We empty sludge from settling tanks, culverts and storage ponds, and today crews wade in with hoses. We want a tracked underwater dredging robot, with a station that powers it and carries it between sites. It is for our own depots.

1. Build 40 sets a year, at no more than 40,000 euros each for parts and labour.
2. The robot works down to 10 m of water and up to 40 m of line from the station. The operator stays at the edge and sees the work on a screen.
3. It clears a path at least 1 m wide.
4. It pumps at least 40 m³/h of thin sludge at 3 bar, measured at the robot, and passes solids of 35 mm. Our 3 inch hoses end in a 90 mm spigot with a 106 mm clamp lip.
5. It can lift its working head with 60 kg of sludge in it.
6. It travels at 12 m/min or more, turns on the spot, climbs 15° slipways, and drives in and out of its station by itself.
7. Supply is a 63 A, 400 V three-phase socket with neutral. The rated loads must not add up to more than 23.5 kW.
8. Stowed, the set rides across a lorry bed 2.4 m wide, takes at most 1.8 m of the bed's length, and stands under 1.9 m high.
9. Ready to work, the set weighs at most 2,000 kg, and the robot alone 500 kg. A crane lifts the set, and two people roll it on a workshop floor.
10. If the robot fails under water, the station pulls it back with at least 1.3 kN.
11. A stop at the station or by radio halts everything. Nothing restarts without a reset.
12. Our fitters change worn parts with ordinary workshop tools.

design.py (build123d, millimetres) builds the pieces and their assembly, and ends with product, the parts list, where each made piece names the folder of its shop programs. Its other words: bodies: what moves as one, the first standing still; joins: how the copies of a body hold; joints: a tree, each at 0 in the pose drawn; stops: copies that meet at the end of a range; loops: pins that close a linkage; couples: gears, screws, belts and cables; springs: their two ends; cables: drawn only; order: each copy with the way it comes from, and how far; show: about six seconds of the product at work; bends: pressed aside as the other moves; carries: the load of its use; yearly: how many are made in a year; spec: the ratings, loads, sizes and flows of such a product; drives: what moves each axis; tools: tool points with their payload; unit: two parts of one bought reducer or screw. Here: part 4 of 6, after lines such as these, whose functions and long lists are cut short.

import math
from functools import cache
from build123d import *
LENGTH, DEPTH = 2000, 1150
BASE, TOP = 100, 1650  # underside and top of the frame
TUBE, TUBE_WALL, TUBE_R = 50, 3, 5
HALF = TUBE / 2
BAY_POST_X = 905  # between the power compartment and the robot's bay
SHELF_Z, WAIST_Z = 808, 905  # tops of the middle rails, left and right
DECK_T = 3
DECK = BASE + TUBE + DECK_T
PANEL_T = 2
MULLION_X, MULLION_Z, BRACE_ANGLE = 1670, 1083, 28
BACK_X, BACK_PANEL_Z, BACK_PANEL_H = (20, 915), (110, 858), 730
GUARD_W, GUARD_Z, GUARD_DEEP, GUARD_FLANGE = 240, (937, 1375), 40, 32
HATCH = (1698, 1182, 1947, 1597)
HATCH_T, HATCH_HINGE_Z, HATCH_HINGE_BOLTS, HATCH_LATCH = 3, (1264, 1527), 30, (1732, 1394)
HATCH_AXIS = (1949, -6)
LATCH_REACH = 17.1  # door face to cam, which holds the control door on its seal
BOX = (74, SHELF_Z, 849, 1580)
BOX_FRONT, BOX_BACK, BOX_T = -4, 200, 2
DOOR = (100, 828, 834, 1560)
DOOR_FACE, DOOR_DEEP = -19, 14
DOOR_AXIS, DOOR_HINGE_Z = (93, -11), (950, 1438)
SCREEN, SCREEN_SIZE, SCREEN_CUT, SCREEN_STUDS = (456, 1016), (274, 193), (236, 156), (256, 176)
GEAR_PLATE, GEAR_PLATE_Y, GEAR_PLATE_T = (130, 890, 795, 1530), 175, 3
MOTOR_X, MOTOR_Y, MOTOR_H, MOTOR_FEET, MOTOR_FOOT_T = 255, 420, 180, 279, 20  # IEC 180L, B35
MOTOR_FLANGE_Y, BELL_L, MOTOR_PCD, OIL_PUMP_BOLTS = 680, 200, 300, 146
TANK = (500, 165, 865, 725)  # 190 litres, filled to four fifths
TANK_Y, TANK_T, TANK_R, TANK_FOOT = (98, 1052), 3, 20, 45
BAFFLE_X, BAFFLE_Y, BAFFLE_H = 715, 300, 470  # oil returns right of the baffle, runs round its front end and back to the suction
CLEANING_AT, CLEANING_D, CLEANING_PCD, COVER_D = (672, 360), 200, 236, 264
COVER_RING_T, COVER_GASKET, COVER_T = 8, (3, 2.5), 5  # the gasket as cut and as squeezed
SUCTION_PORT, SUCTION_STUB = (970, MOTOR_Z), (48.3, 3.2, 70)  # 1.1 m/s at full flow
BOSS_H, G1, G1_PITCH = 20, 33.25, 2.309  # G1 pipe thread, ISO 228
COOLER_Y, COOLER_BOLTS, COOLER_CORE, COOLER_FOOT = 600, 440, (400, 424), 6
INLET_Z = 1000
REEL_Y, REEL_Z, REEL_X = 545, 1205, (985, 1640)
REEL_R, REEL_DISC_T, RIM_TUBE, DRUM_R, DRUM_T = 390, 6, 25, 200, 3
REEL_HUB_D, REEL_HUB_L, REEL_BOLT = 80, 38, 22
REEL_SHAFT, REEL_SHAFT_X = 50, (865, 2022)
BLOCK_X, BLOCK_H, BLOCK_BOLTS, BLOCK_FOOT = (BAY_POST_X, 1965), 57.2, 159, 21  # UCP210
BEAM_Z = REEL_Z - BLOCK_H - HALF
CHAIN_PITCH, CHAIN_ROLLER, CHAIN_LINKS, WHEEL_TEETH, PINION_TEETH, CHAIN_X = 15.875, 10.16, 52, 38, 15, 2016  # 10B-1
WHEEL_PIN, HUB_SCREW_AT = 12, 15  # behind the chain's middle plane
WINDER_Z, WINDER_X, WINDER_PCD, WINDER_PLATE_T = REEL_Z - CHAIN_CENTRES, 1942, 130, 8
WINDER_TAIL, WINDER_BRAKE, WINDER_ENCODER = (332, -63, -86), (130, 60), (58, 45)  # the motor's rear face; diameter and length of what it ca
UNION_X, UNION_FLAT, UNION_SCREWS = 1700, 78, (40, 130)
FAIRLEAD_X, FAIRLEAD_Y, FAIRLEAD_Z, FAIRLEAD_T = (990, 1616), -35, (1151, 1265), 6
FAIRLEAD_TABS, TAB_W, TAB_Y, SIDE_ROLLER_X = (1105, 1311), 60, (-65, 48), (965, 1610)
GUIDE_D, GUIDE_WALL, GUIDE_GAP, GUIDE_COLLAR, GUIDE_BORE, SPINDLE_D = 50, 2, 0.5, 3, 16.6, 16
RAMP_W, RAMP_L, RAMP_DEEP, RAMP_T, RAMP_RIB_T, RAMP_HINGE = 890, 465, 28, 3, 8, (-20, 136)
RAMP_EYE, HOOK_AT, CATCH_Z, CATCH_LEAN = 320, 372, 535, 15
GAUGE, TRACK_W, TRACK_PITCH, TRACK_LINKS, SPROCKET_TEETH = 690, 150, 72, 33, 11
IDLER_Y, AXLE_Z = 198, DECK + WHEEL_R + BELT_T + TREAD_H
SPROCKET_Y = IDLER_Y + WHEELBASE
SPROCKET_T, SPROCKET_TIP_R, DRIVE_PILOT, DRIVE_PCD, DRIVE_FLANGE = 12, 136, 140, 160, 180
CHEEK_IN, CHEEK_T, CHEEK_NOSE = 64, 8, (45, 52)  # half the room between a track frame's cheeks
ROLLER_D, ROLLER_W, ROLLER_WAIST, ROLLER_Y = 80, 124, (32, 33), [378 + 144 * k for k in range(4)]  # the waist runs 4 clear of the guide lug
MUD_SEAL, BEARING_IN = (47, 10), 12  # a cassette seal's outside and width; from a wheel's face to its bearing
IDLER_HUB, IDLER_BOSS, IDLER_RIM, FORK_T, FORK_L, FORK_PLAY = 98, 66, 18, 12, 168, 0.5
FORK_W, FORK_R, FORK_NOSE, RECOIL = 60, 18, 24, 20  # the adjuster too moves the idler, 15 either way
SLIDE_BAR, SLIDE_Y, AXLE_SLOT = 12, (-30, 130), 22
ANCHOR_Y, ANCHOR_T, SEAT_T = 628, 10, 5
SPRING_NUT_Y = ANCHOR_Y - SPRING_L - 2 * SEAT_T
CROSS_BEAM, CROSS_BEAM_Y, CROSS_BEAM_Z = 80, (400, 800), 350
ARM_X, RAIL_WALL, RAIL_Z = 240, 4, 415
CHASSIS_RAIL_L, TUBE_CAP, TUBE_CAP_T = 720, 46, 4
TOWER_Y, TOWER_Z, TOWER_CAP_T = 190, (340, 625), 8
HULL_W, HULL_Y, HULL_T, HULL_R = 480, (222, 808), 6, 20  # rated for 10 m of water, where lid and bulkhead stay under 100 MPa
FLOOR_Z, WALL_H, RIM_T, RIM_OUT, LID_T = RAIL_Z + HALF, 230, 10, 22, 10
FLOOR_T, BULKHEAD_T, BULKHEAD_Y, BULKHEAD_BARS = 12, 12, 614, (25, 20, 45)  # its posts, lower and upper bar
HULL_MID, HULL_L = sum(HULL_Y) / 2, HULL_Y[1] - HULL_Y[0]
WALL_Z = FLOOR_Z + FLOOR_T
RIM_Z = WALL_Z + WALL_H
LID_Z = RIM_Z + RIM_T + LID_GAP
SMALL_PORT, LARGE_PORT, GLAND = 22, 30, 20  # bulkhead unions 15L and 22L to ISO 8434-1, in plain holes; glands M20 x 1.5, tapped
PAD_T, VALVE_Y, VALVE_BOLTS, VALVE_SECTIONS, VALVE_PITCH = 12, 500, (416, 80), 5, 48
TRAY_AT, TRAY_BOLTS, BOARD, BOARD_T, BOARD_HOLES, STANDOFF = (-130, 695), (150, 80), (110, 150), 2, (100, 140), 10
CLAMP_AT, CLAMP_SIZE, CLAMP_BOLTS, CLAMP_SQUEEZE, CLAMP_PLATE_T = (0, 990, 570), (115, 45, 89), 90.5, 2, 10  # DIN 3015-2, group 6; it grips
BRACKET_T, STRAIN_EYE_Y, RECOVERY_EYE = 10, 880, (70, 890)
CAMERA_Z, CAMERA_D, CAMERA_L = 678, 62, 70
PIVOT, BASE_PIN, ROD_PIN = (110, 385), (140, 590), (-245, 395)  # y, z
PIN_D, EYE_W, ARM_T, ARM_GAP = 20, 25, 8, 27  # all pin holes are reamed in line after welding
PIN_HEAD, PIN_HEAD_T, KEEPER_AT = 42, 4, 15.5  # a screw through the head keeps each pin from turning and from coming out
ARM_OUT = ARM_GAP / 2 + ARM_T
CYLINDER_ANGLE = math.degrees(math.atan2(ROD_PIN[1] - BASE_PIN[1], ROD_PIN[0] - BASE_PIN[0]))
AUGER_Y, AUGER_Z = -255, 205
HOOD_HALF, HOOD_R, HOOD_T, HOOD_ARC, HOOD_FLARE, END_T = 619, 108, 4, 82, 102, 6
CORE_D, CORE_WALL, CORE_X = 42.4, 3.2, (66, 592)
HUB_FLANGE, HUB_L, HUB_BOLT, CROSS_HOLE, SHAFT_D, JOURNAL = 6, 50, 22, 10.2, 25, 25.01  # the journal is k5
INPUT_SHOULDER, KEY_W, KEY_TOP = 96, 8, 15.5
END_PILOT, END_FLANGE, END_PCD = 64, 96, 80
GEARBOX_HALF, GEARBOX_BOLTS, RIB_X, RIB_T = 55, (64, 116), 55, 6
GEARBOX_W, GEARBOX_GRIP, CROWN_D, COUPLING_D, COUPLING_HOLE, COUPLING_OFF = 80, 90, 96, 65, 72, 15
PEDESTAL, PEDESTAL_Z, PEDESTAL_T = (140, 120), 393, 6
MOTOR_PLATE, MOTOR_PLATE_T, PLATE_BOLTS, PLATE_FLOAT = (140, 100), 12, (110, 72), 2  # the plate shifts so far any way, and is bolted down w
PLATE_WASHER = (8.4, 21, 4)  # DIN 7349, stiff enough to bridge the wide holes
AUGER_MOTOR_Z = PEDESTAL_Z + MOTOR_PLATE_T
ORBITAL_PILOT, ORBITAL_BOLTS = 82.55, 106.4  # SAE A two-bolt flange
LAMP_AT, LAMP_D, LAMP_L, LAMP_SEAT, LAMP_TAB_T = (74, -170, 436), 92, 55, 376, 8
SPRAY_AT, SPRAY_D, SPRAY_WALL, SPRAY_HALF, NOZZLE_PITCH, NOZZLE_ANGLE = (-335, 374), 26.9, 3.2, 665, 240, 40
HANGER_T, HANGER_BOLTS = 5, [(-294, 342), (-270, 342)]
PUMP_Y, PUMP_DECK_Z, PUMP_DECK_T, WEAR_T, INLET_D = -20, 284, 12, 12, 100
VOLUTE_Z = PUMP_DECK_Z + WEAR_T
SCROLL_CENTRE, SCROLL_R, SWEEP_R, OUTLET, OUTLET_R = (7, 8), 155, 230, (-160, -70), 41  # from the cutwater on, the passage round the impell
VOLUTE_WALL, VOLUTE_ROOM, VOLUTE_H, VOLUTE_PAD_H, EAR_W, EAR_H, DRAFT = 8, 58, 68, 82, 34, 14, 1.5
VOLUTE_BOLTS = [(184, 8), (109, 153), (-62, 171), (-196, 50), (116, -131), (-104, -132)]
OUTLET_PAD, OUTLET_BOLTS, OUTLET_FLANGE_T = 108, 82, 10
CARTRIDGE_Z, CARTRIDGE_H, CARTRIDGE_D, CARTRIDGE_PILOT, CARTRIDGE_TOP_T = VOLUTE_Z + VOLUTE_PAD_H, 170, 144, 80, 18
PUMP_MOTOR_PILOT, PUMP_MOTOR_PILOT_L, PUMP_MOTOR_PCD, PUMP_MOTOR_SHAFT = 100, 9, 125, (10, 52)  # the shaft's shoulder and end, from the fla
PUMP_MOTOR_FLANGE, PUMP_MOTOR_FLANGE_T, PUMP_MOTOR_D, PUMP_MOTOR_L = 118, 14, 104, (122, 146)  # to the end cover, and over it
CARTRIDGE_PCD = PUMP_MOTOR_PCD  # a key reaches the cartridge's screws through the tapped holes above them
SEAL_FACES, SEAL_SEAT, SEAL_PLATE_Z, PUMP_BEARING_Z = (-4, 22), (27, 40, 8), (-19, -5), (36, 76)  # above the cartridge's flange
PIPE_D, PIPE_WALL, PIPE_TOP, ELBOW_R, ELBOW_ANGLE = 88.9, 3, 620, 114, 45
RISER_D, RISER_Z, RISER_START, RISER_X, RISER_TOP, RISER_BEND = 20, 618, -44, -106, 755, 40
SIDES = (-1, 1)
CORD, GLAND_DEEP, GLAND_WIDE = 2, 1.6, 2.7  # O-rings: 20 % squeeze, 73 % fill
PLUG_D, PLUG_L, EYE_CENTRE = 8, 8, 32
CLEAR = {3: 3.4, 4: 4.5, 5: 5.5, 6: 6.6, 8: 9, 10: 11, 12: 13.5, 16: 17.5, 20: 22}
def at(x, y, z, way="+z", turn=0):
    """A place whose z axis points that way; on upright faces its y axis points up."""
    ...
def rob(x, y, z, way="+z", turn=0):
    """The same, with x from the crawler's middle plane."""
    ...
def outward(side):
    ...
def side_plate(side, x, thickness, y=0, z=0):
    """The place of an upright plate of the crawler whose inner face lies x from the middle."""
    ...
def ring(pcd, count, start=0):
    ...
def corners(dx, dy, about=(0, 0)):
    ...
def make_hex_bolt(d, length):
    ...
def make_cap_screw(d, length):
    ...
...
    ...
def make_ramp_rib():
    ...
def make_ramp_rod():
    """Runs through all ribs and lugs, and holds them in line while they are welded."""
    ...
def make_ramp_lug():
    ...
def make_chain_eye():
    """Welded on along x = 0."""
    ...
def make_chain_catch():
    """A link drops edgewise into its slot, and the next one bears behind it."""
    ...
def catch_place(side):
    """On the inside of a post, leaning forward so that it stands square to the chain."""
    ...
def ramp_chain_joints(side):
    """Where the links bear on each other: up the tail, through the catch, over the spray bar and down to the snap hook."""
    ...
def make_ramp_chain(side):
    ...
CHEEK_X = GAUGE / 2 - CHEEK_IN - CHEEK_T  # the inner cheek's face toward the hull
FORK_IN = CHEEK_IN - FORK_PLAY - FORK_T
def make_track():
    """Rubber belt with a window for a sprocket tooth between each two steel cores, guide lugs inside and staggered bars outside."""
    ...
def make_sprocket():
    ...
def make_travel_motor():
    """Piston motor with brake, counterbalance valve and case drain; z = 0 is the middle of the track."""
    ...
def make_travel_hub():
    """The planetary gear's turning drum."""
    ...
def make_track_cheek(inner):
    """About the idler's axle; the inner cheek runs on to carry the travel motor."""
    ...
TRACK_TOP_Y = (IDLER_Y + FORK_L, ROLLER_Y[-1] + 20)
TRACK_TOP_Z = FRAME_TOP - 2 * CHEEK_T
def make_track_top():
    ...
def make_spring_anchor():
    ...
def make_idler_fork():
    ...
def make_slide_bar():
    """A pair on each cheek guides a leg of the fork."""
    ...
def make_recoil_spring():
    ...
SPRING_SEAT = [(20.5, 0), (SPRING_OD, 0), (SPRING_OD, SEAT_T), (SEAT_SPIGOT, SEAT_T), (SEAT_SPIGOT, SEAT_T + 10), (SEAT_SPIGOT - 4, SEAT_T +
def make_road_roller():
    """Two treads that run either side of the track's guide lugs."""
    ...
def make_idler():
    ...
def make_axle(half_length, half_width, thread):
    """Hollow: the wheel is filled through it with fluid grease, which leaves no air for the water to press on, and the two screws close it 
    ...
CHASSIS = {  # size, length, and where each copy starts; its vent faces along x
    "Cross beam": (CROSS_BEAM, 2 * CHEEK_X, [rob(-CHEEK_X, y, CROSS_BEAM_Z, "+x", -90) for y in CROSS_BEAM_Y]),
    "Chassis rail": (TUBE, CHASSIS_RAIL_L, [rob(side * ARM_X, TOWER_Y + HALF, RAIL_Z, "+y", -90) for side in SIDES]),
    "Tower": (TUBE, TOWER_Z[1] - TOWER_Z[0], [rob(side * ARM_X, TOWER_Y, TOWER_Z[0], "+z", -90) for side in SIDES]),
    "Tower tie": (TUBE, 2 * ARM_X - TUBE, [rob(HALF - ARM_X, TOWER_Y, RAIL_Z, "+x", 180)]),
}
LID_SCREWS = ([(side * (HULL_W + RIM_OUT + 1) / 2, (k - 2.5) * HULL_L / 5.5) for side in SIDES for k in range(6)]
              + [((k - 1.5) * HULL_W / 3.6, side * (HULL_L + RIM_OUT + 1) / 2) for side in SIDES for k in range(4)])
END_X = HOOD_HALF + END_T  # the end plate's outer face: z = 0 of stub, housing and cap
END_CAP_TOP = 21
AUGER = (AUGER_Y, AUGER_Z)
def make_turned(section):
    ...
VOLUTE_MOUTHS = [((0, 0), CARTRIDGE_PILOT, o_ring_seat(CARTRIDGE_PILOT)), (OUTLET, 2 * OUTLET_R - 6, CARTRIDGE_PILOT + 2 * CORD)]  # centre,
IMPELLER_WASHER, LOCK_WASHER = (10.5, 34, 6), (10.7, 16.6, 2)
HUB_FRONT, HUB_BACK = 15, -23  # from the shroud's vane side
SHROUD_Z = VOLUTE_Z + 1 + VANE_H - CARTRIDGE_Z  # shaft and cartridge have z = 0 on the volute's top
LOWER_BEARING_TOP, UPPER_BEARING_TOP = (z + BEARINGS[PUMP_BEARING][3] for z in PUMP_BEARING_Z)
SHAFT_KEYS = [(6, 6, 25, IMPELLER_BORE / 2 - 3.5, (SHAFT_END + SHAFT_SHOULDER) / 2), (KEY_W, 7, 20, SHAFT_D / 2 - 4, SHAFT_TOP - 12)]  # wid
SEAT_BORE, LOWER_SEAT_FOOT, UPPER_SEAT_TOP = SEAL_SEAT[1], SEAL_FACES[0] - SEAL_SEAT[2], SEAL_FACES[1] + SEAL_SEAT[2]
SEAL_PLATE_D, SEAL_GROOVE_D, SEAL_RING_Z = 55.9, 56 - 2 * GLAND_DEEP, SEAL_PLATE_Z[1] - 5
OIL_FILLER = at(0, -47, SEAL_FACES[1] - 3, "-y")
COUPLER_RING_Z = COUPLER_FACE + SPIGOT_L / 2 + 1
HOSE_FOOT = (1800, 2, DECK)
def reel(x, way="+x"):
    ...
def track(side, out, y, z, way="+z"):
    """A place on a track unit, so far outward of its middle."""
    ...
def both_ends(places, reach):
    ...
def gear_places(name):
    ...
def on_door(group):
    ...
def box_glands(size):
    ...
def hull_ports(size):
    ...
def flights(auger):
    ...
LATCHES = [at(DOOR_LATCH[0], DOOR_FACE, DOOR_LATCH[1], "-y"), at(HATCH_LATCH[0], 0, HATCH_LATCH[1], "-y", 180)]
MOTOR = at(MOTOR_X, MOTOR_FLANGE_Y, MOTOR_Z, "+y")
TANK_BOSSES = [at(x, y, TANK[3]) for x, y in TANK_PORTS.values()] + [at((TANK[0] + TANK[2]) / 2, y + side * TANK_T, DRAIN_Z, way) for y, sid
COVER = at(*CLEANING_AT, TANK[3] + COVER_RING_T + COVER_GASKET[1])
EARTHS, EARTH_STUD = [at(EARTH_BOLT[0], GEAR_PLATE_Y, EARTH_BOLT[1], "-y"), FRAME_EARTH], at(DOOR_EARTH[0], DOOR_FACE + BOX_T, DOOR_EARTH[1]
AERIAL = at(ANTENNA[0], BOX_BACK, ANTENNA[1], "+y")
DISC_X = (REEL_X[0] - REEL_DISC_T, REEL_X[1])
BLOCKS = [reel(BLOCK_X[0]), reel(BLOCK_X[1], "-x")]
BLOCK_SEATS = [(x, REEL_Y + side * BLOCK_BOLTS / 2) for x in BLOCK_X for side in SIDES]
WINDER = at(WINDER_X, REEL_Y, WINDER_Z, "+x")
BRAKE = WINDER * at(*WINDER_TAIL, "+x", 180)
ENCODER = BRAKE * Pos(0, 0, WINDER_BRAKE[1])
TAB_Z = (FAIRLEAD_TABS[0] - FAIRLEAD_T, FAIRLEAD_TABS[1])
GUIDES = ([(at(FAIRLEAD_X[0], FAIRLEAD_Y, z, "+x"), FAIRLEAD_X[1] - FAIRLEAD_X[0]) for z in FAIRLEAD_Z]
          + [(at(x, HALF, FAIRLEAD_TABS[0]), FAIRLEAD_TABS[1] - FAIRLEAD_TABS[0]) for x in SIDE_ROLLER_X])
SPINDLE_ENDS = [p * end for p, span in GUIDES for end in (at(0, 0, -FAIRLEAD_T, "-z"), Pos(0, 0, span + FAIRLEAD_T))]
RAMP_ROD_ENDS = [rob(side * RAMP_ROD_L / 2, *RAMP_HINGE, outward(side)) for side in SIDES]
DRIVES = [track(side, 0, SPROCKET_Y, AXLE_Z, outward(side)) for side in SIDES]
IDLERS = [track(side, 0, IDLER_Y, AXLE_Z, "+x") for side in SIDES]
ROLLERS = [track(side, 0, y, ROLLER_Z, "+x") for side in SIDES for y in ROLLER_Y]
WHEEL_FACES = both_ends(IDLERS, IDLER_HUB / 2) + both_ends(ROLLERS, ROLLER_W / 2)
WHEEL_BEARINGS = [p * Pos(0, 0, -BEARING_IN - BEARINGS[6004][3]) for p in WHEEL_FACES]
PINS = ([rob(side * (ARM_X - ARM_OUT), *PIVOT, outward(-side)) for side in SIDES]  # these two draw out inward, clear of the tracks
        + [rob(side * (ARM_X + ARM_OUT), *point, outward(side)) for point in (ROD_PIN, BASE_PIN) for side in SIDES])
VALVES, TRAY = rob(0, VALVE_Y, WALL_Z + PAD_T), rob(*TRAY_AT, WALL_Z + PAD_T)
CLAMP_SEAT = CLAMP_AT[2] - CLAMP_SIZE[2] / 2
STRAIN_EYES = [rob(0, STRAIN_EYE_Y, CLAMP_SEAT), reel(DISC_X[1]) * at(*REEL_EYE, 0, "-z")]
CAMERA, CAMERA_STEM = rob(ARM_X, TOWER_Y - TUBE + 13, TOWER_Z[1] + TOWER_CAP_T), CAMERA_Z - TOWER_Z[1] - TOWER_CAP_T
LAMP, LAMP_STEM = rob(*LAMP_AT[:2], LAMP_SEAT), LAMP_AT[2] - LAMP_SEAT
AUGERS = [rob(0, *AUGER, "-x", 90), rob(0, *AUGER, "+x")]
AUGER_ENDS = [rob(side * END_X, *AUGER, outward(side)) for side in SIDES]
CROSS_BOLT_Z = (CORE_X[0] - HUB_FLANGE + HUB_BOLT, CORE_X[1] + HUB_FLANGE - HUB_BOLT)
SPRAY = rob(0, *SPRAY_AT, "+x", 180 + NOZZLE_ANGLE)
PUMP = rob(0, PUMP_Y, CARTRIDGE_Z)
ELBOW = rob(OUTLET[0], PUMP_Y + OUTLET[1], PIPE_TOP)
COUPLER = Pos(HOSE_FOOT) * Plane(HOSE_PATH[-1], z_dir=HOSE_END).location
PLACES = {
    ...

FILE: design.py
    "Back panel": [at(BACK_X[0], DEPTH + PANEL_T, z, "-y") for z in BACK_PANEL_Z],
    "Roof": [at(x, y, TOP) for x, y in ROOF_CENTRES],
    "Panel screw": SKIN_SCREWS,
    "Chain guard": [at(LENGTH + PANEL_T, REEL_Y, sum(GUARD_Z) / 2, "+x")],
    "Guard screw": [at(LENGTH + 2 * PANEL_T, y, z, "+x") for y, z in GUARD_SCREWS],
    "Guard nut": [at(LENGTH, y, z, "-x") for y, z in GUARD_SCREWS],
    "Hatch": [at(HATCH[0], HATCH_T, HATCH[1], "-y")],
    "Hatch hinge fixed leaf": [at(HATCH_AXIS[0], 0, z, "-y") for z in HATCH_HINGE_Z],
    "Hatch hinge moving leaf": [at(HATCH_AXIS[0], 0, z, "-y") for z in HATCH_HINGE_Z],
    "Post hinge screw": [p for p in HINGE_SCREWS if p.position.X > HATCH_AXIS[0]],
    "Hatch hinge screw": [p for p in HINGE_SCREWS if p.position.X < HATCH_AXIS[0]],
    "Latch barrel": LATCHES,
    "Door handle": LATCHES[:1],
    "Hatch handle": LATCHES[1:],
    "Latch nut": [p * at(0, 0, -t, "-z") for p, t in zip(LATCHES, (BOX_T, HATCH_T))],
    "Latch cam": [p * Pos(0, 0, -LATCH_REACH) for p in LATCHES],
    "Cam screw": [p * at(0, 0, -LATCH_REACH - 4, "-z") for p in LATCHES],
    # Control box
    "Box wrap": [at(*BOX_ORIGIN, BOX[1] + BOX_T)],
    "Box floor": [at(*BOX_ORIGIN, BOX[1])],
    "Box top": [at(*BOX_ORIGIN, BOX[3] - BOX_T)],
    "Box frame": [at(*BOX_ORIGIN, BOX[1], "-y")],
    "Mounting plate": [at(GEAR_PLATE[0], GEAR_PLATE_Y, GEAR_PLATE[1], "-y")],
    "Box bolt": [at(x, y, SHELF_Z + BOX_T) for x, y in BOX_BOLTS],
    "Box nut": [at(x, y, SHELF_Z - TUBE, "-z") for x, y in BOX_BOLTS],
    "Earth lock washer": EARTHS + [EARTH_STUD * Pos(0, 0, 2.1)],
    "Earth lug": [p * Pos(0, 0, 0.7) for p in EARTHS] + [EARTH_STUD * Pos(0, 0, 1)],
    "Earth bolt": [p * Pos(0, 0, 1.8) for p in EARTHS],
    "Earth stud": [EARTH_STUD],
    "Earth nut": [EARTH_STUD * Pos(0, 0, 2.8)],
    "Antenna": [AERIAL],
    "Power gland": box_glands(32),
    "Power gland nut": [p * at(0, 0, -BOX_T, "-z") for p in box_glands(32)],
    "Signal gland": box_glands(20),
    "Signal gland nut": [p * at(0, 0, -BOX_T, "-z") for p in box_glands(20) + [AERIAL]],
    "Main breaker": gear_places("Main breaker"),
    "Phase relay": gear_places("Phase relay"),
    "Branch breakers": gear_places("Branch breakers"),
    "Power supply": gear_places("Power supply"),
    "Radio receiver": gear_places("Radio receiver"),
    "Motor contactor": gear_places("Motor contactor"),
    "Fan contactor": gear_places("Fan contactor"),
    "Reel contactor": gear_places("Reel contactor"),
    "Reel inverter": gear_places("Reel inverter"),
    "Safety relay": gear_places("Safety relay"),
    "Controller": gear_places("Controller"),
    "Terminal strip": gear_places("Terminal strip"),
    "Video server": gear_places("Video server"),
    "Switchgear screw": [at(x, GEAR_PLATE_Y - 4, z, "-y") for x, z in GEAR_SCREWS],
    "Control door": [at((DOOR[0] + DOOR[2]) / 2, DOOR_FACE, (DOOR[1] + DOOR[3]) / 2, "-y")],
    "Door seal": [at((DOOR[0] + DOOR[2]) / 2, DOOR_FACE + BOX_T, (DOOR[1] + DOOR[3]) / 2, "+y")],
    "Door hinge pin half": [at(*DOOR_AXIS, z) for z in DOOR_HINGE_Z],
    "Door hinge socket half": [at(*DOOR_AXIS, z) for z in DOOR_HINGE_Z],
    "Power lamp": on_door("power"),
    "Run lamp": on_door("lamps"),
    "Start button": on_door("starts"),
    "Stop button": on_door("stops"),
    "Selector switch": on_door("selectors"),
    "Emergency stop": on_door("emergency"),
    "Contact block": [at(x, DOOR_FACE + BOX_T, z, "+y") for x, z in ALL_BUTTONS],
    "Screen": [at(SCREEN[0], DOOR_FACE, SCREEN[1], "-y")],
    "Screen glass": [at(SCREEN[0], DOOR_FACE, SCREEN[1], "-y")],
    "Screen nut": [at(x, DOOR_FACE + BOX_T, z, "+y") for x, z in corners(*SCREEN_STUDS, SCREEN)],
    "Mains inlet": [at(BAY_POST_X + HALF, BACK_Y, INLET_Z, "+x")],
    "Inlet screw": INLET_SCREWS,
    # Power unit
    "Main motor": [MOTOR],
    "Main motor shaft": [MOTOR],
    "Bell housing": [MOTOR],
    "Bell bolt": [MOTOR * Pos(x, y, 18) for x, y in ring(MOTOR_PCD, 4, 45)],
    "Oil pump": [MOTOR * Pos(0, 0, BELL_L)],
    "Oil pump bolt": [MOTOR * Pos(x, y, BELL_L + 16) for x, y in ring(OIL_PUMP_BOLTS, 2)],
    "Motor bolt": [at(x, y, BASE, "-z") for x, y in MOTOR_BOLTS],
    "Motor nut": [at(x, y, DECK + MOTOR_FOOT_T) for x, y in MOTOR_BOLTS],
    "Tank lower half": [at(TANK[0], TANK_Y[0], TANK[1])],
    "Tank upper half": [at(TANK[0], TANK_Y[0], TANK[1])],
    "Tank end": [at((TANK[0] + TANK[2]) / 2, y, DECK, "+z", turn) for y, turn in zip(TANK_Y, (0, 180))],
    "Tank baffle": [at(BAFFLE_X, BAFFLE_Y, TANK[1] + TANK_T, "+x")],
    "Tank boss": TANK_BOSSES,
    "Suction stub": [at(TANK[0] + TANK_T, *SUCTION_PORT, "-x")],
    "Cover ring": [at(*CLEANING_AT, TANK[3])],
    "Cover gasket": [at(*CLEANING_AT, TANK[3] + COVER_RING_T)],
    "Cleaning cover": [COVER],
    "Cover bolt": [COVER * Pos(x, y, COVER_T) for x, y in COVER_BOLTS],
    "Return filter": [TANK_BOSSES[0] * Pos(0, 0, BOSS_H)],
    "Filler breather": [TANK_BOSSES[1] * Pos(0, 0, BOSS_H)],
    "Level switch": [TANK_BOSSES[2] * Pos(0, 0, BOSS_H)],
    "Tank adaptor": [p * Pos(0, 0, BOSS_H) for p in TANK_BOSSES[3:6]],
    "Drain plug": [p * Pos(0, 0, BOSS_H) for p in TANK_BOSSES[6:]],
    "Tank bolt": [at(x, y, DECK + TANK_T) for x, y in TANK_BOLTS],
    "Tank nut": [at(x, y, DECK - DECK_T, "-z") for x, y in TANK_BOLTS],
    "Oil cooler": [at(HALF, COOLER_Y, SHELF_Z)],
    "Cooler bolt": [at(HALF, COOLER_Y + side * COOLER_BOLTS / 2, SHELF_Z + COOLER_FOOT) for side in SIDES],
    "Cooler nut": [at(HALF, COOLER_Y + side * COOLER_BOLTS / 2, SHELF_Z - TUBE, "-z") for side in SIDES],
    # Reel
    "Reel shaft": [reel(REEL_SHAFT_X[0])],
    "Reel disc": [reel(x) for x in DISC_X],
    "Reel hub": [reel(x, "-x") for x in DISC_X],
    "Reel rim": [reel(x + REEL_DISC_T / 2) for x in DISC_X],
    "Reel drum": [reel(REEL_X[0])],
    "Reel bolt": [at(DISC_X[0] - REEL_BOLT, REEL_Y - REEL_HUB_D / 2, REEL_Z, "-y")],
    "Reel nut": [at(DISC_X[0] - REEL_BOLT, REEL_Y + REEL_HUB_D / 2, REEL_Z, "+y")],
    "Tether hose": [reel(REEL_X[0])],
    "Coil tie": [reel(REEL_X[0]) * Rot(0, 0, angle) * Pos(COIL_R[2], 0, COIL_Z[turn]) * Rot(90, 0, 0) for turn, angle in COIL_TIES],
    "Pillow block": BLOCKS,
    "Pillow block insert": BLOCKS,
    "Insert set screw": [p * at(0, REEL_SHAFT / 2 + 8, 26, "+y") for p in BLOCKS],
    "Block bolt": [at(x, y, BEAM_Z + HALF + BLOCK_FOOT) for x, y in BLOCK_SEATS],
    "Block nut": [at(x, y, BEAM_Z - HALF, "-z") for x, y in BLOCK_SEATS],
    "Union rotor": [reel(UNION_X)],
    "Union stator": [reel(UNION_X)],
    "Union set screw": [at(UNION_X + 181, REEL_Y, REEL_Z + REEL_SHAFT / 2 + 20)],
    "Torque arm": [at(UNION_X, REEL_Y, REEL_Z - UNION_FLAT - 6)],
    "Union bolt": [at(UNION_X + x, REEL_Y, REEL_Z - UNION_FLAT - 6, "-z") for x in UNION_SCREWS],
    "Winder plate": [WINDER],
    "Winder motor": [WINDER],
    "Winder shaft": [WINDER],
    "Winder brake": [BRAKE],
    "Winder encoder": [ENCODER],
    "Winder washer": [WINDER * Pos(x, y, WINDER_PLATE_T) for x, y in ring(WINDER_PCD, 4, 45)],
    "Winder bolt": [WINDER * Pos(x, y, WINDER_PLATE_T + 2) for x, y in ring(WINDER_PCD, 4, 45)],
    "Chain wheel": [reel(CHAIN_X)],
    "Chain pinion": [at(CHAIN_X, REEL_Y, WINDER_Z, "+x")],
    "Wheel pin": [at(CHAIN_X - HUB_SCREW_AT, REEL_Y + 35, REEL_Z, "-y", 90)],
    "Pinion set screw": [at(CHAIN_X - HUB_SCREW_AT, REEL_Y + KEY_TOP + 10, WINDER_Z, "+y")],
    "Roller chain": [reel(CHAIN_X)],
    # Fairlead
    "Fairlead tab": [at(BAY_POST_X + HALF, 0, z) for z in TAB_Z] + [Pos(MULLION_X - HALF, 0, z + FAIRLEAD_T) * Rot(0, 180, 0) for z in TAB_Z],
    "Fairlead cheek": [at(x, 0, FAIRLEAD_TABS[0], "+x") for x in (FAIRLEAD_X[0] - FAIRLEAD_T, FAIRLEAD_X[1])],
    "Long guide roller": [p * Pos(0, 0, GUIDE_GAP + GUIDE_COLLAR) for p, _ in GUIDES[:2]],
    "Short guide roller": [p * Pos(0, 0, GUIDE_GAP + GUIDE_COLLAR) for p, _ in GUIDES[2:]],
    "Guide bush": [p * end for p, span in GUIDES for end in (Pos(0, 0, GUIDE_GAP), at(0, 0, span - GUIDE_GAP, "-z"))],
    "Long spindle": [p for p, _ in GUIDES[:2]],
    "Short spindle": [p for p, _ in GUIDES[2:]],
    "Spindle bolt": SPINDLE_ENDS[:4],
    "Spindle stud": [p * Pos(0, 0, 11) for p in SPINDLE_ENDS[4:]],
    "Spindle cap nut": SPINDLE_ENDS[4:],
    # Ramp
    "Ramp plate": [RAMP],
    "Ramp rib": [RAMP * at(x - RAMP_RIB_T / 2, 0, 0, "+x") for x in RAMP_RIBS],
    "Ramp lug": [rob(x - RAMP_RIB_T / 2, *RAMP_HINGE, "+x") for x in RAMP_LUGS],
    "Ramp rod": [rob(-RAMP_ROD_L / 2, *RAMP_HINGE, "+x")],
    "Ramp rod washer": RAMP_ROD_ENDS,
    "Ramp rod screw": [p * Pos(0, 0, 1.6) for p in RAMP_ROD_ENDS],
    "Chain eye": [RAMP * at(side * RAMP_W / 2, -RAMP_EYE, -2.5, "+z", 90 - 90 * side) for side in SIDES],
    "Chain catch": [catch_place(-1) * at(0, 0, 0, "-y"), catch_place(1) * at(0, -5, 0, "+y")],
    "Left ramp chain": [Pos(ramp_chain_joints(-1)[3])],
    "Right ramp chain": [Pos(ramp_chain_joints(1)[3])],
    # Tracks
    "Track": [track(side, 0, IDLER_Y, AXLE_Z, "+x") for side in SIDES],
    "Sprocket": [track(side, 0, SPROCKET_Y, AXLE_Z, "+x") for side in SIDES],
    "Travel motor": DRIVES,
    "Travel motor hub": DRIVES,
    "Travel motor screw": [p * at(x, y, -CHEEK_IN - CHEEK_T, "-z") for p in DRIVES for x, y in ring(DRIVE_PCD, 6)],
    "Sprocket screw": [p * Pos(x, y, SPROCKET_T / 2) for p in DRIVES for x, y in ring(DRIVE_PCD, 6)],
    "Inner cheek": [side_plate(side, CHEEK_X, CHEEK_T, IDLER_Y, AXLE_Z) for side in SIDES],
    "Outer cheek": [side_plate(side, GAUGE / 2 + CHEEK_IN, CHEEK_T, IDLER_Y, AXLE_Z) for side in SIDES],
    "Track frame top": [track(side, 0, TRACK_TOP_Y[0], TRACK_TOP_Z) for side in SIDES],
    "Spring anchor": [track(side, 0, ANCHOR_Y, AXLE_Z, "+y") for side in SIDES],
    "Slide bar": [track(side, x, IDLER_Y + SLIDE_Y[0], z, "+y") for side in SIDES for x, z in corners(2 * CHEEK_IN - SLIDE_BAR, FORK_W + 2 * FORK_PLAY + SLIDE_BAR, (0, AXLE_Z))],
    "Idler fork": [track(side, 0, IDLER_Y, AXLE_Z) for side in SIDES],
    "Recoil spring": [track(side, 0, ANCHOR_Y - SEAT_T, AXLE_Z, "-y") for side in SIDES],
    "Spring seat": [track(side, 0, y, AXLE_Z, way) for y, way in ((SPRING_NUT_Y, "+y"), (ANCHOR_Y, "-y")) for side in SIDES],
    "Adjuster bolt": [track(side, 0, ANCHOR_Y + ANCHOR_T, AXLE_Z, "+y") for side in SIDES],
    "Spring nut": [track(side, 0, SPRING_NUT_Y, AXLE_Z, "-y") for side in SIDES],
    "Adjuster lock nut": [track(side, 0, IDLER_Y + FORK_L, AXLE_Z, "+y") for side in SIDES],
    "Idler": IDLERS,
    "Idler axle": IDLERS,
    "Idler screw": both_ends(IDLERS, FORK_IN + FORK_T),
    "Road roller": ROLLERS,
    "Roller axle": ROLLERS,
    "Roller bolt": both_ends(ROLLERS, CHEEK_IN + CHEEK_T),
    "Wheel bearing inner ring": WHEEL_BEARINGS,
    "Wheel bearing outer ring": WHEEL_BEARINGS,
    "Wheel circlip": [p * Pos(0, 0, 0.05 - BEARING_IN) for p in WHEEL_FACES],
    "Wheel seal": [p * Pos(0, 0, -MUD_SEAL[1]) for p in WHEEL_FACES],
    # Chassis and lift
    **{name: places for name, (_, _, places) in CHASSIS.items()},
    "Tube cap": [p * Pos(0, 0, CHASSIS_RAIL_L) for p in CHASSIS["Chassis rail"][2]] + [p * at(0, 0, 0, "-z") for p in CHASSIS["Tower"][2]],
    "Vent plug": [p * at((size + PLUG_L - RAIL_WALL) / 2, 0, length / 2, "+x") for size, length, places in CHASSIS.values() for p in places],
    "Cheek rib": [rob(side * CHEEK_X, CROSS_BEAM_Y[1] + CROSS_BEAM / 2, RAIL_Z - HALF - CHEEK_T / 2) * Rot(0, 90 + 90 * side, 0) for side in SIDES],
    "Tower cap": [rob(side * ARM_X, TOWER_Y, TOWER_Z[1]) for side in SIDES],
    "Pivot lug": [side_plate(side, ARM_X - EYE_W / 2, EYE_W, *PIVOT) for side in SIDES],
    "Pivot bush": [rob(side * (ARM_X - EYE_W / 2), *PIVOT, outward(side)) for side in SIDES],
    "Cylinder lug": [side_plate(side, x, ARM_T, *BASE_PIN) for side in SIDES for x in (ARM_X - ARM_OUT, ARM_X + ARM_GAP / 2)],
    "Pin": PINS,
    "Pin screw": [p * Pos(0, -KEEPER_AT, PIN_HEAD_T) for p in PINS],
    "Grease nipple": [p * Pos(0, 0, PIN_HEAD_T) for p in PINS],
    "Cylinder barrel": [rob(side * ARM_X, *BASE_PIN, "+x", CYLINDER_ANGLE) for side in SIDES],
    "Cylinder rod": [rob(side * ARM_X, *ROD_PIN, "+x", CYLINDER_ANGLE) for side in SIDES],
    # Hull
    "Hull floor": [rob(0, HULL_MID, FLOOR_Z)],
    "Hull front wall": [rob(0, HULL_MID, WALL_Z)],
    "Hull rear wall": [rob(0, HULL_MID, WALL_Z)],
    "Hull bulkhead": [rob(0, BULKHEAD_Y, WALL_Z, "-y")],
    "Hull rim": [rob(0, HULL_MID, RIM_Z)],
    "Lid gasket": [rob(0, HULL_MID, RIM_Z + RIM_T)],
    "Lid spacer": [rob(x, HULL_MID + y, RIM_Z + RIM_T) for x, y in LID_SCREWS],
    "Lid": [rob(0, HULL_MID, LID_Z)],
    "Lid screw": [rob(x, HULL_MID + y, LID_Z + LID_T) for x, y in LID_SCREWS],
    "Floor pad": [rob(side * VALVE_BOLTS[0] / 2, VALVE_Y, WALL_Z) for side in SIDES] + [rob(TRAY_AT[0] + side * TRAY_BOLTS[0] / 2, TRAY_AT[1], WALL_Z) for side in SIDES],
    "Valve bank": [VALVES],
    "Valve screw": [VALVES * Pos(x, y, 10) for x, y in corners(*VALVE_BOLTS)],
    "Board tray": [TRAY],
    "Tray screw": [TRAY * Pos(x, y, 2) for x, y in corners(*TRAY_BOLTS)],
    "Board standoff": [TRAY * Pos(x, y) for x, y in corners(*BOARD_HOLES)],
    "Valve driver board": [TRAY * Pos(0, 0, STANDOFF)],
    "Board screw": [TRAY * Pos(x, y, STANDOFF + BOARD_T) for x, y in corners(*BOARD_HOLES)],
    "Small union": hull_ports(SMALL_PORT),
    "Small union seal": hull_ports(SMALL_PORT),
    "Small union nut": [p * at(0, 0, -HULL_T, "-z") for p in hull_ports(SMALL_PORT)],
    "Large union": hull_ports(LARGE_PORT),
    "Large union seal": hull_ports(LARGE_PORT),
    "Large union nut": [p * at(0, 0, -HULL_T, "-z") for p in hull_ports(LARGE_PORT)],
    "Hull gland": hull_ports(GLAND),
    "Tether bracket": [rob(0, HULL_Y[1], CLAMP_SEAT - BRACKET_T)],
    "Tether clamp": [rob(*CLAMP_AT, way) for way in ("-z", "+z")],
    "Clamp plate": [rob(*CLAMP_AT[:2], CLAMP_SEAT + CLAMP_SIZE[2])],
    "Clamp bolt": [rob(side * CLAMP_BOLTS / 2, CLAMP_AT[1], CLAMP_SEAT + CLAMP_SIZE[2] + CLAMP_PLATE_T) for side in SIDES],
    "Clamp nut": [rob(side * CLAMP_BOLTS / 2, CLAMP_AT[1], CLAMP_SEAT - BRACKET_T, "-z") for side in SIDES],
    "Strain eye": STRAIN_EYES,
    "Strain eye nut": [p * at(0, 0, -t, "-z") for p, t in zip(STRAIN_EYES, (BRACKET_T, REEL_DISC_T))],
    "Camera": [CAMERA],
    "Camera window": [CAMERA * at(0, 5 - CAMERA_L / 2, CAMERA_STEM, "-y")],
    "Camera nut": [CAMERA * at(0, 0, -TOWER_CAP_T, "-z")],
    # Head
    "Hood": [rob(0, *AUGER, "+x")],
    "Hood end plate": [side_plate(side, HOOD_HALF, END_T, *AUGER) for side in SIDES],
    "Hood rib": [side_plate(side, RIB_X, RIB_T, *AUGER) for side in SIDES],
    "Gearbox seat": [rob(0, AUGER_Y + GEARBOX_HALF, AUGER_Z, "+y")],
    "Inner arm": [side_plate(side, ARM_X - ARM_OUT, ARM_T, *AUGER) for side in SIDES],
    "Outer arm": [side_plate(side, ARM_X + ARM_GAP / 2, ARM_T, *AUGER) for side in SIDES],
    "Sump floor": [rob(0, *AUGER)],
    "Pump deck": [rob(0, PUMP_Y, PUMP_DECK_Z - PUMP_DECK_T)],
    "Motor pedestal": [rob(0, *AUGER)],
    "Pedestal side": [side_plate(side, PEDESTAL[0] / 2 - 5, 4, *AUGER) for side in SIDES],
    "Weld nut": [rob(x, AUGER_Y + y, PEDESTAL_Z - PEDESTAL_T, "-z") for x, y in corners(*PLATE_BOLTS)],
    "Lamp tab": [rob(*LAMP_AT[:2], LAMP_SEAT - LAMP_TAB_T)],
    "Work lamp": [LAMP],
    "Work lamp window": [LAMP * at(0, 5 - LAMP_L / 2, LAMP_STEM, "-y")],
    "Lamp nut": [LAMP * at(0, 0, -LAMP_TAB_T, "-z")],
    "Bevel gearbox": [rob(0, *AUGER)],
    "Bevel gearbox output": [rob(0, *AUGER, "+x")],
    "Bevel gearbox input": [rob(0, *AUGER)],
    "Gearbox bolt": [rob(x, AUGER_Y + GEARBOX_HALF - GEARBOX_GRIP, z, "-y") for x, z in corners(*GEARBOX_BOLTS, (0, AUGER_Z))],
    "Auger coupling": [rob(0, AUGER_Y, AUGER_Z + INPUT_SHOULDER)],
    "Motor plate": [rob(0, AUGER_Y, PEDESTAL_Z)],
    "Motor plate washer": [rob(x, AUGER_Y + y, AUGER_MOTOR_Z) for x, y in corners(*PLATE_BOLTS)],
    "Motor plate bolt": [rob(x, AUGER_Y + y, AUGER_MOTOR_Z + PLATE_WASHER[2]) for x, y in corners(*PLATE_BOLTS)],
    "Auger motor": [rob(0, AUGER_Y, AUGER_MOTOR_Z)],
    "Auger motor shaft": [rob(0, AUGER_Y, AUGER_MOTOR_Z)],
    "Auger motor bolt": [rob(side * ORBITAL_BOLTS / 2, AUGER_Y, AUGER_MOTOR_Z + 14) for side in SIDES],
    "Auger core": [p * Pos(0, 0, CORE_X[0]) for p in AUGERS],
    "Auger hub": [p * end for p in AUGERS for end in (Pos(0, 0, CORE_X[0] - HUB_FLANGE), Pos(0, 0, CORE_X[1] + HUB_FLANGE) * Rot(0, 180, 0))],

    "Right-hand flight": flights(AUGERS[0]),
    "Left-hand flight": flights(AUGERS[1]),
    "Auger stub": [p * Pos(0, 0, END_X) for p in AUGERS],
    "Auger screw": [p * at(0, -CORE_D / 2, z, "-y") for p in AUGERS for z in CROSS_BOLT_Z],
    "Auger nut": [p * at(0, CORE_D / 2, z, "+y") for p in AUGERS for z in CROSS_BOLT_Z],
    "End housing": AUGER_ENDS,
    "End seal": [p * at(0, 0, -10.5, "-z") for p in AUGER_ENDS],
    "End bearing inner ring": [p * Pos(0, 0, -7) for p in AUGER_ENDS],
    "End bearing outer ring": [p * Pos(0, 0, -7) for p in AUGER_ENDS],
    "End circlip": [p * Pos(0, 0, 8.05) for p in AUGER_ENDS],
    "End O-ring": [p * Pos(0, 0, 10 - GLAND_DEEP / 2) for p in AUGER_ENDS],
    "End cap": AUGER_ENDS,
    "End cap washer": [p * Pos(x, y, 16) for p in AUGER_ENDS for x, y in ring(END_PCD, 6)],
    "End cap bolt": [p * Pos(x, y, 17.6) for p in AUGER_ENDS for x, y in ring(END_PCD, 6)],
    "Fill plug": [p * Pos(0, 0, END_CAP_TOP + 1) for p in AUGER_ENDS] + [PUMP * OIL_FILLER],
    "Spray bar": [SPRAY],
    "Spray nozzle": [SPRAY * at(SPRAY_D / 2, 0, (k - 2.5) * NOZZLE_PITCH, "+x") for k in range(6)],
    "Spray plug": [rob(-SPRAY_HALF, *SPRAY_AT, "-x")],
    "Spray inlet": [rob(SPRAY_HALF, *SPRAY_AT, "+x")],
    "Spray hanger": [side_plate(side, ARM_X + ARM_OUT, HANGER_T, *SPRAY_AT) for side in SIDES],
    "Hanger bolt": [rob(side * (ARM_X + ARM_OUT + HANGER_T), y, z, outward(side)) for side in SIDES for y, z in HANGER_BOLTS],
    # Slurry pump
    "Wear plate": [rob(0, PUMP_Y, PUMP_DECK_Z)],
    "Volute": [rob(0, PUMP_Y, VOLUTE_Z)],
    "Volute screw": [rob(x, PUMP_Y + y, VOLUTE_Z + EAR_H) for x, y in VOLUTE_BOLTS],
    "Volute O-ring": [PUMP * Pos(x, y, -GLAND_DEEP / 2) for (x, y), _, _ in VOLUTE_MOUTHS],
    "Impeller": [PUMP * at(0, 0, SHROUD_Z, "-z")],
    "Impeller key": [PUMP * at(SHAFT_KEYS[0][3], 0, SHAFT_KEYS[0][4], "+x", 90)],
    "Impeller washer": [PUMP * at(0, 0, SHROUD_Z - HUB_FRONT, "-z")],
    "Impeller lock washer": [PUMP * at(0, 0, SHROUD_Z - HUB_FRONT - IMPELLER_WASHER[2], "-z")],
    "Impeller screw": [PUMP * at(0, 0, SHROUD_Z - HUB_FRONT - IMPELLER_WASHER[2] - LOCK_WASHER[2], "-z")],
    "Pump shaft": [PUMP],
    "Bearing cartridge": [PUMP],
    "Cartridge screw": [PUMP * Pos(x, y, 12) for x, y in ring(CARTRIDGE_PCD, 4, 45)],
    "Seal head": [PUMP],
    "Seal seat": [PUMP * Pos(0, 0, z) for z in (SEAL_FACES[1], LOWER_SEAT_FOOT)],
    "Seal plate": [PUMP],
    "Seal plate O-ring": [PUMP * Pos(0, 0, SEAL_RING_Z)],
    "Seal plate circlip": [PUMP * Pos(0, 0, SEAL_PLATE_Z[0] - 2.05)],
    "Pump bearing inner ring": [PUMP * Pos(0, 0, z) for z in PUMP_BEARING_Z],
    "Pump bearing outer ring": [PUMP * Pos(0, 0, z) for z in PUMP_BEARING_Z],
    "Pump circlip": [PUMP * Pos(0, 0, UPPER_BEARING_TOP + 0.05)],
    "Coupling key": [PUMP * at(SHAFT_KEYS[1][3], 0, SHAFT_KEYS[1][4], "+x", 90)],
    "Pump coupling": [PUMP * Pos(0, 0, UPPER_BEARING_TOP)],
    "Pump motor O-ring": [PUMP * Pos(0, 0, CARTRIDGE_H - GLAND_DEEP / 2)],
    "Pump motor": [PUMP * Pos(0, 0, CARTRIDGE_H)],
    "Pump motor shaft": [PUMP * Pos(0, 0, CARTRIDGE_H)],
    "Pump motor screw": [PUMP * Pos(x, y, CARTRIDGE_H + PUMP_MOTOR_FLANGE_T) for x, y in ring(PUMP_MOTOR_PCD, 4, 45)],
    "Drain riser": [rob(0, PUMP_Y, RISER_Z)],
    "Quick coupling": [rob(RISER_X, PUMP_Y, RISER_TOP)],
    "Outlet flange": [PUMP * Pos(*OUTLET)],
    "Outlet screw": [PUMP * Pos(x, y, OUTLET_FLANGE_T) for x, y in corners(OUTLET_BOLTS, OUTLET_BOLTS, OUTLET)],
    "Outlet pipe": [PUMP * Pos(*OUTLET, OUTLET_FLANGE_T)],
    "Outlet elbow": [ELBOW],
    "Hose socket": [ELBOW * Pos(0, -ELBOW_R) * Rot(ELBOW_ANGLE, 0, 0) * Pos(0, ELBOW_R)],
    # Carried in the bay
    "Discharge hose": [Pos(HOSE_FOOT)],
    "Discharge hose coupling": [COUPLER],
    "Coupler O-ring": [COUPLER * Pos(0, 0, COUPLER_RING_Z)],
    "Sack": [Pos(HOSE_FOOT)],
}


def copies(piece, places):
    return [location * piece for location in places]


if __name__ == "__main__":
    assembly = Compound(children=[
        *copies(make_frame_tube("Front left post"), PLACES["Front left post"]),  # Front left post
        *copies(make_frame_tube("Front right post"), PLACES["Front right post"]),  # Front right post
        *copies(make_frame_tube("Back left post"), PLACES["Back left post"]),  # Back left post
        *copies(make_frame_tube("Back right post"), PLACES["Back right post"]),  # Back right post
        *copies(make_frame_tube("Front bay post"), PLACES["Front bay post"]),  # Front bay post
        *copies(make_frame_tube("Back bay post"), PLACES["Back bay post"]),  # Back bay post
        *copies(make_frame_tube("Front sill"), PLACES["Front sill"]),  # Front sill
        *copies(make_frame_tube("Back sill"), PLACES["Back sill"]),  # Back sill
        *copies(make_frame_tube("Front header"), PLACES["Front header"]),  # Front header
        *copies(make_frame_tube("Back header"), PLACES["Back header"]),  # Back header
        *copies(make_frame_tube("Cross rail"), PLACES["Cross rail"]),  # Cross rail
        *copies(make_frame_tube("Motor bearer"), PLACES["Motor bearer"]),  # Motor bearer
        *copies(make_frame_tube("Left reel beam"), PLACES["Left reel beam"]),  # Left reel beam
        *copies(make_frame_tube("Right reel beam"), PLACES["Right reel beam"]),  # Right reel beam
        *copies(make_frame_tube("Cooler rail"), PLACES["Cooler rail"]),  # Cooler rail
        *copies(make_frame_tube("Grille rail"), PLACES["Grille rail"]),  # Grille rail
        *copies(make_frame_tube("Box rail"), PLACES["Box rail"]),  # Box rail
        *copies(make_frame_tube("Stop rail"), PLACES["Stop rail"]),  # Stop rail
        *copies(make_pipe(*SLEEVES[8], TUBE), PLACES["M8 sleeve"]),  # M8 sleeve
        *copies(make_pipe(*SLEEVES[12], TUBE), PLACES["M12 sleeve"]),  # M12 sleeve
        *copies(make_pipe(*SLEEVES[16], TUBE), PLACES["M16 sleeve"]),  # M16 sleeve
        *copies(make_mullion(), PLACES["Mullion"]),  # Mullion
        *copies(make_brace(), PLACES["Brace"]),  # Brace
        *copies(make_gusset(), PLACES["Gusset"]),  # Gusset
        *copies(make_hatch_keeper(), PLACES["Hatch keeper"]),  # Hatch keeper
        *copies(make_lifting_lug(), PLACES["Lifting lug"]),  # Lifting lug
        *copies(make_lug_cheek(), PLACES["Lug cheek"]),  # Lug cheek
        *copies(make_castor_pad(), PLACES["Castor pad"]),  # Castor pad
        *copies(make_castor_fork(), PLACES["Castor fork"]),  # Castor fork
        *copies(make_castor_wheel(), PLACES["Castor wheel"]),  # Castor wheel
        *copies(make_hex_bolt(8, 16), PLACES["Castor bolt"]),  # Castor bolt
        *copies(make_deck(), PLACES["Deck"]),  # Deck
        *copies(make_guide_rail(), PLACES["Guide rail"]),  # Guide rail
        *copies(make_surround(), PLACES["Surround"]),  # Surround
        *copies(make_grille(), PLACES["Grille"]),  # Grille
        *copies(make_upper_side_panel(), PLACES["Upper side panel"]),  # Upper side panel
        *copies(make_lower_side_panel(), PLACES["Lower side panel"]),  # Lower side panel
        *copies(make_upper_left_panel(), PLACES["Upper left panel"]),  # Upper left panel
        *copies(make_lower_left_panel(), PLACES["Lower left panel"]),  # Lower left panel
        *copies(make_back_panel(), PLACES["Back panel"]),  # Back panel
        *copies(make_roof(), PLACES["Roof"]),  # Roof
        *copies(make_button_screw(6, 12), PLACES["Panel screw"]),  # Panel screw
        *copies(make_chain_guard(), PLACES["Chain guard"]),  # Chain guard
        *copies(make_button_screw(6, 12), PLACES["Guard screw"]),  # Guard screw
        *copies(make_nut(6, True), PLACES["Guard nut"]),  # Guard nut
        *copies(make_hatch(), PLACES["Hatch"]),  # Hatch
        *copies(make_hinge_leaf(1), PLACES["Hatch hinge fixed leaf"]),  # Hatch hinge fixed leaf
        *copies(make_hinge_leaf(-1), PLACES["Hatch hinge moving leaf"]),  # Hatch hinge moving leaf
        *copies(make_button_screw(5, 10), PLACES["Post hinge screw"]),  # Post hinge screw
        *copies(make_button_screw(5, 10), PLACES["Hatch hinge screw"]),  # Hatch hinge screw
        *copies(make_latch_barrel(), PLACES["Latch barrel"]),  # Latch barrel
        *copies(make_latch_handle(-90), PLACES["Door handle"]),  # Door handle
        *copies(make_latch_handle(140), PLACES["Hatch handle"]),  # Hatch handle
        *copies(make_gland_nut(22), PLACES["Latch nut"]),  # Latch nut
        *copies(make_latch_cam(), PLACES["Latch cam"]),  # Latch cam
        *copies(make_hex_bolt(6, 12), PLACES["Cam screw"]),  # Cam screw
        *copies(make_box_wrap(), PLACES["Box wrap"]),  # Box wrap
        *copies(make_box_end(True), PLACES["Box floor"]),  # Box floor
        *copies(make_box_end(False), PLACES["Box top"]),  # Box top
        *copies(make_box_frame(), PLACES["Box frame"]),  # Box frame
        *copies(make_mounting_plate(), PLACES["Mounting plate"]),  # Mounting plate
        *copies(make_hex_bolt(8, 65), PLACES["Box bolt"]),  # Box bolt
        *copies(make_nut(8, True), PLACES["Box nut"]),  # Box nut
        *copies(make_washer(6.4, 11, 0.7), PLACES["Earth lock washer"]),  # Earth lock washer
        *copies(make_ring_lug(), PLACES["Earth lug"]),  # Earth lug
        *copies(make_hex_bolt(6, 12), PLACES["Earth bolt"]),  # Earth bolt
        *copies(make_weld_stud(), PLACES["Earth stud"]),  # Earth stud
        *copies(make_nut(6), PLACES["Earth nut"]),  # Earth nut
        *copies(make_antenna(), PLACES["Antenna"]),  # Antenna
        *copies(make_cable_gland(32, 20), PLACES["Power gland"]),  # Power gland
        *copies(make_gland_nut(32), PLACES["Power gland nut"]),  # Power gland nut
        *copies(make_cable_gland(20, 10), PLACES["Signal gland"]),  # Signal gland
        *copies(make_gland_nut(20), PLACES["Signal gland nut"]),  # Signal gland nut
        *copies(make_switchgear("Main breaker"), PLACES["Main breaker"]),  # Main breaker
        *copies(make_switchgear("Phase relay"), PLACES["Phase relay"]),  # Phase relay
        *copies(make_switchgear("Branch breakers"), PLACES["Branch breakers"]),  # Branch breakers
        *copies(make_switchgear("Power supply"), PLACES["Power supply"]),  # Power supply
        *copies(make_switchgear("Radio receiver"), PLACES["Radio receiver"]),  # Radio receiver
        *copies(make_switchgear("Motor contactor"), PLACES["Motor contactor"]),  # Motor contactor
        *copies(make_switchgear("Fan contactor"), PLACES["Fan contactor"]),  # Fan contactor
        *copies(make_switchgear("Reel contactor"), PLACES["Reel contactor"]),  # Reel contactor
        *copies(make_switchgear("Reel inverter"), PLACES["Reel inverter"]),  # Reel inverter
        *copies(make_switchgear("Safety relay"), PLACES["Safety relay"]),  # Safety relay
        *copies(make_switchgear("Controller"), PLACES["Controller"]),  # Controller
        *copies(make_switchgear("Terminal strip"), PLACES["Terminal strip"]),  # Terminal strip
        *copies(make_switchgear("Video server"), PLACES["Video server"]),  # Video server
        *copies(make_cap_screw(5, 10), PLACES["Switchgear screw"]),  # Switchgear screw
        *copies(make_control_door(), PLACES["Control door"]),  # Control door
        *copies(make_door_seal(), PLACES["Door seal"]),  # Door seal
        *copies(make_weld_hinge(False), PLACES["Door hinge pin half"]),  # Door hinge pin half
        *copies(make_weld_hinge(True), PLACES["Door hinge socket half"]),  # Door hinge socket half
        *copies(make_operator("lamp"), PLACES["Power lamp"]),  # Power lamp
        *copies(make_operator("lamp"), PLACES["Run lamp"]),  # Run lamp
        *copies(make_operator("button"), PLACES["Start button"]),  # Start button
        *copies(make_operator("button"), PLACES["Stop button"]),  # Stop button
        *copies(make_operator("selector"), PLACES["Selector switch"]),  # Selector switch
        *copies(make_operator("mushroom"), PLACES["Emergency stop"]),  # Emergency stop
        *copies(make_contact_block(), PLACES["Contact block"]),  # Contact block
        *copies(make_screen_case(), PLACES["Screen"]),  # Screen
        *copies(make_screen_glass(), PLACES["Screen glass"]),  # Screen glass
        *copies(make_nut(4), PLACES["Screen nut"]),  # Screen nut
        *copies(make_mains_inlet(), PLACES["Mains inlet"]),  # Mains inlet
        *copies(make_button_screw(6, 12), PLACES["Inlet screw"]),  # Inlet screw
        *copies(make_main_motor(), PLACES["Main motor"]),  # Main motor
        *copies(make_motor_shaft(), PLACES["Main motor shaft"]),  # Main motor shaft
        *copies(make_bell_housing(), PLACES["Bell housing"]),  # Bell housing
        *copies(make_hex_bolt(16, 35), PLACES["Bell bolt"]),  # Bell bolt
        *copies(make_oil_pump(), PLACES["Oil pump"]),  # Oil pump
        *copies(make_hex_bolt(12, 30), PLACES["Oil pump bolt"]),  # Oil pump bolt
        *copies(make_hex_bolt(12, 90), PLACES["Motor bolt"]),  # Motor bolt
        *copies(make_nut(12, True), PLACES["Motor nut"]),  # Motor nut
        *copies(make_tank_half(False), PLACES["Tank lower half"]),  # Tank lower half
        *copies(make_tank_half(True), PLACES["Tank upper half"]),  # Tank upper half
        *copies(make_tank_end(), PLACES["Tank end"]),  # Tank end
        *copies(make_tank_baffle(), PLACES["Tank baffle"]),  # Tank baffle
        *copies(make_tank_boss(), PLACES["Tank boss"]),  # Tank boss
        *copies(make_pipe(*SUCTION_STUB), PLACES["Suction stub"]),  # Suction stub
        *copies(make_cover_disc(COVER_RING_T, 8, True), PLACES["Cover ring"]),  # Cover ring
        *copies(make_cover_disc(COVER_GASKET[0], CLEAR[8], True), PLACES["Cover gasket"]),  # Cover gasket
        *copies(make_cover_disc(COVER_T, CLEAR[8], False), PLACES["Cleaning cover"]),  # Cleaning cover
        *copies(make_hex_bolt(8, 16), PLACES["Cover bolt"]),  # Cover bolt
        *copies(make_tank_fitting("filter"), PLACES["Return filter"]),  # Return filter
        *copies(make_tank_fitting("breather"), PLACES["Filler breather"]),  # Filler breather
        *copies(make_tank_fitting("level"), PLACES["Level switch"]),  # Level switch
        *copies(make_tank_fitting("hose"), PLACES["Tank adaptor"]),  # Tank adaptor
        *copies(make_tank_fitting("plug"), PLACES["Drain plug"]),  # Drain plug
        *copies(make_hex_bolt(10, 20), PLACES["Tank bolt"]),  # Tank bolt
        *copies(make_nut(10, True), PLACES["Tank nut"]),  # Tank nut
        *copies(make_oil_cooler(), PLACES["Oil cooler"]),  # Oil cooler
        *copies(make_hex_bolt(8, 70), PLACES["Cooler bolt"]),  # Cooler bolt
        *copies(make_nut(8, True), PLACES["Cooler nut"]),  # Cooler nut
        *copies(make_reel_shaft(), PLACES["Reel shaft"]),  # Reel shaft
        *copies(make_reel_disc(), PLACES["Reel disc"]),  # Reel disc
        *copies(make_reel_hub(), PLACES["Reel hub"]),  # Reel hub
        *copies(make_reel_rim(), PLACES["Reel rim"]),  # Reel rim
        *copies(make_reel_drum(), PLACES["Reel drum"]),  # Reel drum
        *copies(make_hex_bolt(12, 100), PLACES["Reel bolt"]),  # Reel bolt
        *copies(make_nut(12, True), PLACES["Reel nut"]),  # Reel nut
        *copies(make_tether_coil(), PLACES["Tether hose"]),  # Tether hose
        *copies(make_coil_tie(), PLACES["Coil tie"]),  # Coil tie
        *copies(make_pillow_block(), PLACES["Pillow block"]),  # Pillow block
        *copies(make_block_insert(), PLACES["Pillow block insert"]),  # Pillow block insert
        *copies(make_set_screw(8, 8), PLACES["Insert set screw"]),  # Insert set screw
        *copies(make_hex_bolt(16, 100), PLACES["Block bolt"]),  # Block bolt
        *copies(make_nut(16, True), PLACES["Block nut"]),  # Block nut
        *copies(make_union_rotor(), PLACES["Union rotor"]),  # Union rotor
        *copies(make_union_stator(), PLACES["Union stator"]),  # Union stator
        *copies(make_set_screw(8, 20), PLACES["Union set screw"]),  # Union set screw
        *copies(make_torque_arm(), PLACES["Torque arm"]),  # Torque arm
        *copies(make_hex_bolt(8, 16), PLACES["Union bolt"]),  # Union bolt
        *copies(make_winder_plate(), PLACES["Winder plate"]),  # Winder plate
        *copies(make_winder(), PLACES["Winder motor"]),  # Winder motor
        *copies(make_winder_shaft(), PLACES["Winder shaft"]),  # Winder shaft
        *copies(make_winder_can(*WINDER_BRAKE), PLACES["Winder brake"]),  # Winder brake
        *copies(make_winder_can(*WINDER_ENCODER), PLACES["Winder encoder"]),  # Winder encoder
        *copies(make_washer(8.4, 24, 2), PLACES["Winder washer"]),  # Winder washer
        *copies(make_hex_bolt(8, 20), PLACES["Winder bolt"]),  # Winder bolt
        *copies(make_chain_wheel(WHEEL_TEETH, REEL_SHAFT, 70), PLACES["Chain wheel"]),  # Chain wheel
        *copies(make_chain_wheel(PINION_TEETH, SHAFT_D, 50), PLACES["Chain pinion"]),  # Chain pinion
        *copies(make_spring_pin(WHEEL_PIN, 2.5, 70), PLACES["Wheel pin"]),  # Wheel pin
        *copies(make_set_screw(6, 10), PLACES["Pinion set screw"]),  # Pinion set screw
        *copies(make_roller_chain(), PLACES["Roller chain"]),  # Roller chain
        *copies(make_fairlead_tab(), PLACES["Fairlead tab"]),  # Fairlead tab
        *copies(make_fairlead_cheek(), PLACES["Fairlead cheek"]),  # Fairlead cheek
        *copies(make_pipe(GUIDE_D, GUIDE_WALL, LONG_ROLLER), PLACES["Long guide roller"]),  # Long guide roller
        *copies(make_pipe(GUIDE_D, GUIDE_WALL, SHORT_ROLLER), PLACES["Short guide roller"]),  # Short guide roller
        *copies(make_guide_bush(), PLACES["Guide bush"]),  # Guide bush
        *copies(make_spindle(GUIDES[0][1]), PLACES["Long spindle"]),  # Long spindle
        *copies(make_spindle(GUIDES[2][1]), PLACES["Short spindle"]),  # Short spindle
        *copies(make_hex_bolt(10, 20), PLACES["Spindle bolt"]),  # Spindle bolt
        *copies(make_set_screw(10, 35), PLACES["Spindle stud"]),  # Spindle stud
        *copies(make_cap_nut(), PLACES["Spindle cap nut"]),  # Spindle cap nut
        *copies(make_ramp_plate(), PLACES["Ramp plate"]),  # Ramp plate
        *copies(make_ramp_rib(), PLACES["Ramp rib"]),  # Ramp rib
        *copies(make_ramp_lug(), PLACES["Ramp lug"]),  # Ramp lug
        *copies(make_ramp_rod(), PLACES["Ramp rod"]),  # Ramp rod
        *copies(make_washer(6.4, 18, 1.6), PLACES["Ramp rod washer"]),  # Ramp rod washer
        *copies(make_hex_bolt(6, 12), PLACES["Ramp rod screw"]),  # Ramp rod screw
        *copies(make_chain_eye(), PLACES["Chain eye"]),  # Chain eye
        *copies(make_chain_catch(), PLACES["Chain catch"]),  # Chain catch
        *copies(make_ramp_chain(-1), PLACES["Left ramp chain"]),  # Left ramp chain
        *copies(make_ramp_chain(1), PLACES["Right ramp chain"]),  # Right ramp chain
        *copies(make_track(), PLACES["Track"]),  # Track
        *copies(make_sprocket(), PLACES["Sprocket"]),  # Sprocket
        *copies(make_travel_motor(), PLACES["Travel motor"]),  # Travel motor
        *copies(make_travel_hub(), PLACES["Travel motor hub"]),  # Travel motor hub
        *copies(make_cap_screw(10, 20), PLACES["Travel motor screw"]),  # Travel motor screw
        *copies(make_cap_screw(10, 25), PLACES["Sprocket screw"]),  # Sprocket screw
        *copies(make_track_cheek(True), PLACES["Inner cheek"]),  # Inner cheek
        *copies(make_track_cheek(False), PLACES["Outer cheek"]),  # Outer cheek
        *copies(make_track_top(), PLACES["Track frame top"]),  # Track frame top
        *copies(make_spring_anchor(), PLACES["Spring anchor"]),  # Spring anchor
        *copies(make_slide_bar(), PLACES["Slide bar"]),  # Slide bar
        *copies(make_idler_fork(), PLACES["Idler fork"]),  # Idler fork
        *copies(make_recoil_spring(), PLACES["Recoil spring"]),  # Recoil spring
        *copies(make_turned(SPRING_SEAT), PLACES["Spring seat"]),  # Spring seat
        *copies(make_hex_bolt(20, 300), PLACES["Adjuster bolt"]),  # Adjuster bolt
        *copies(make_nut(20, True), PLACES["Spring nut"]),  # Spring nut
        *copies(make_nut(20), PLACES["Adjuster lock nut"]),  # Adjuster lock nut
        *copies(make_idler(), PLACES["Idler"]),  # Idler
        *copies(make_axle(FORK_IN, IDLER_HUB / 2, 12), PLACES["Idler axle"]),  # Idler axle
        *copies(make_cap_screw(12, 30), PLACES["Idler screw"]),  # Idler screw
        *copies(make_road_roller(), PLACES["Road roller"]),  # Road roller
        *copies(make_axle(CHEEK_IN, ROLLER_W / 2, 10), PLACES["Roller axle"]),  # Roller axle
        *copies(make_hex_bolt(10, 25), PLACES["Roller bolt"]),  # Roller bolt
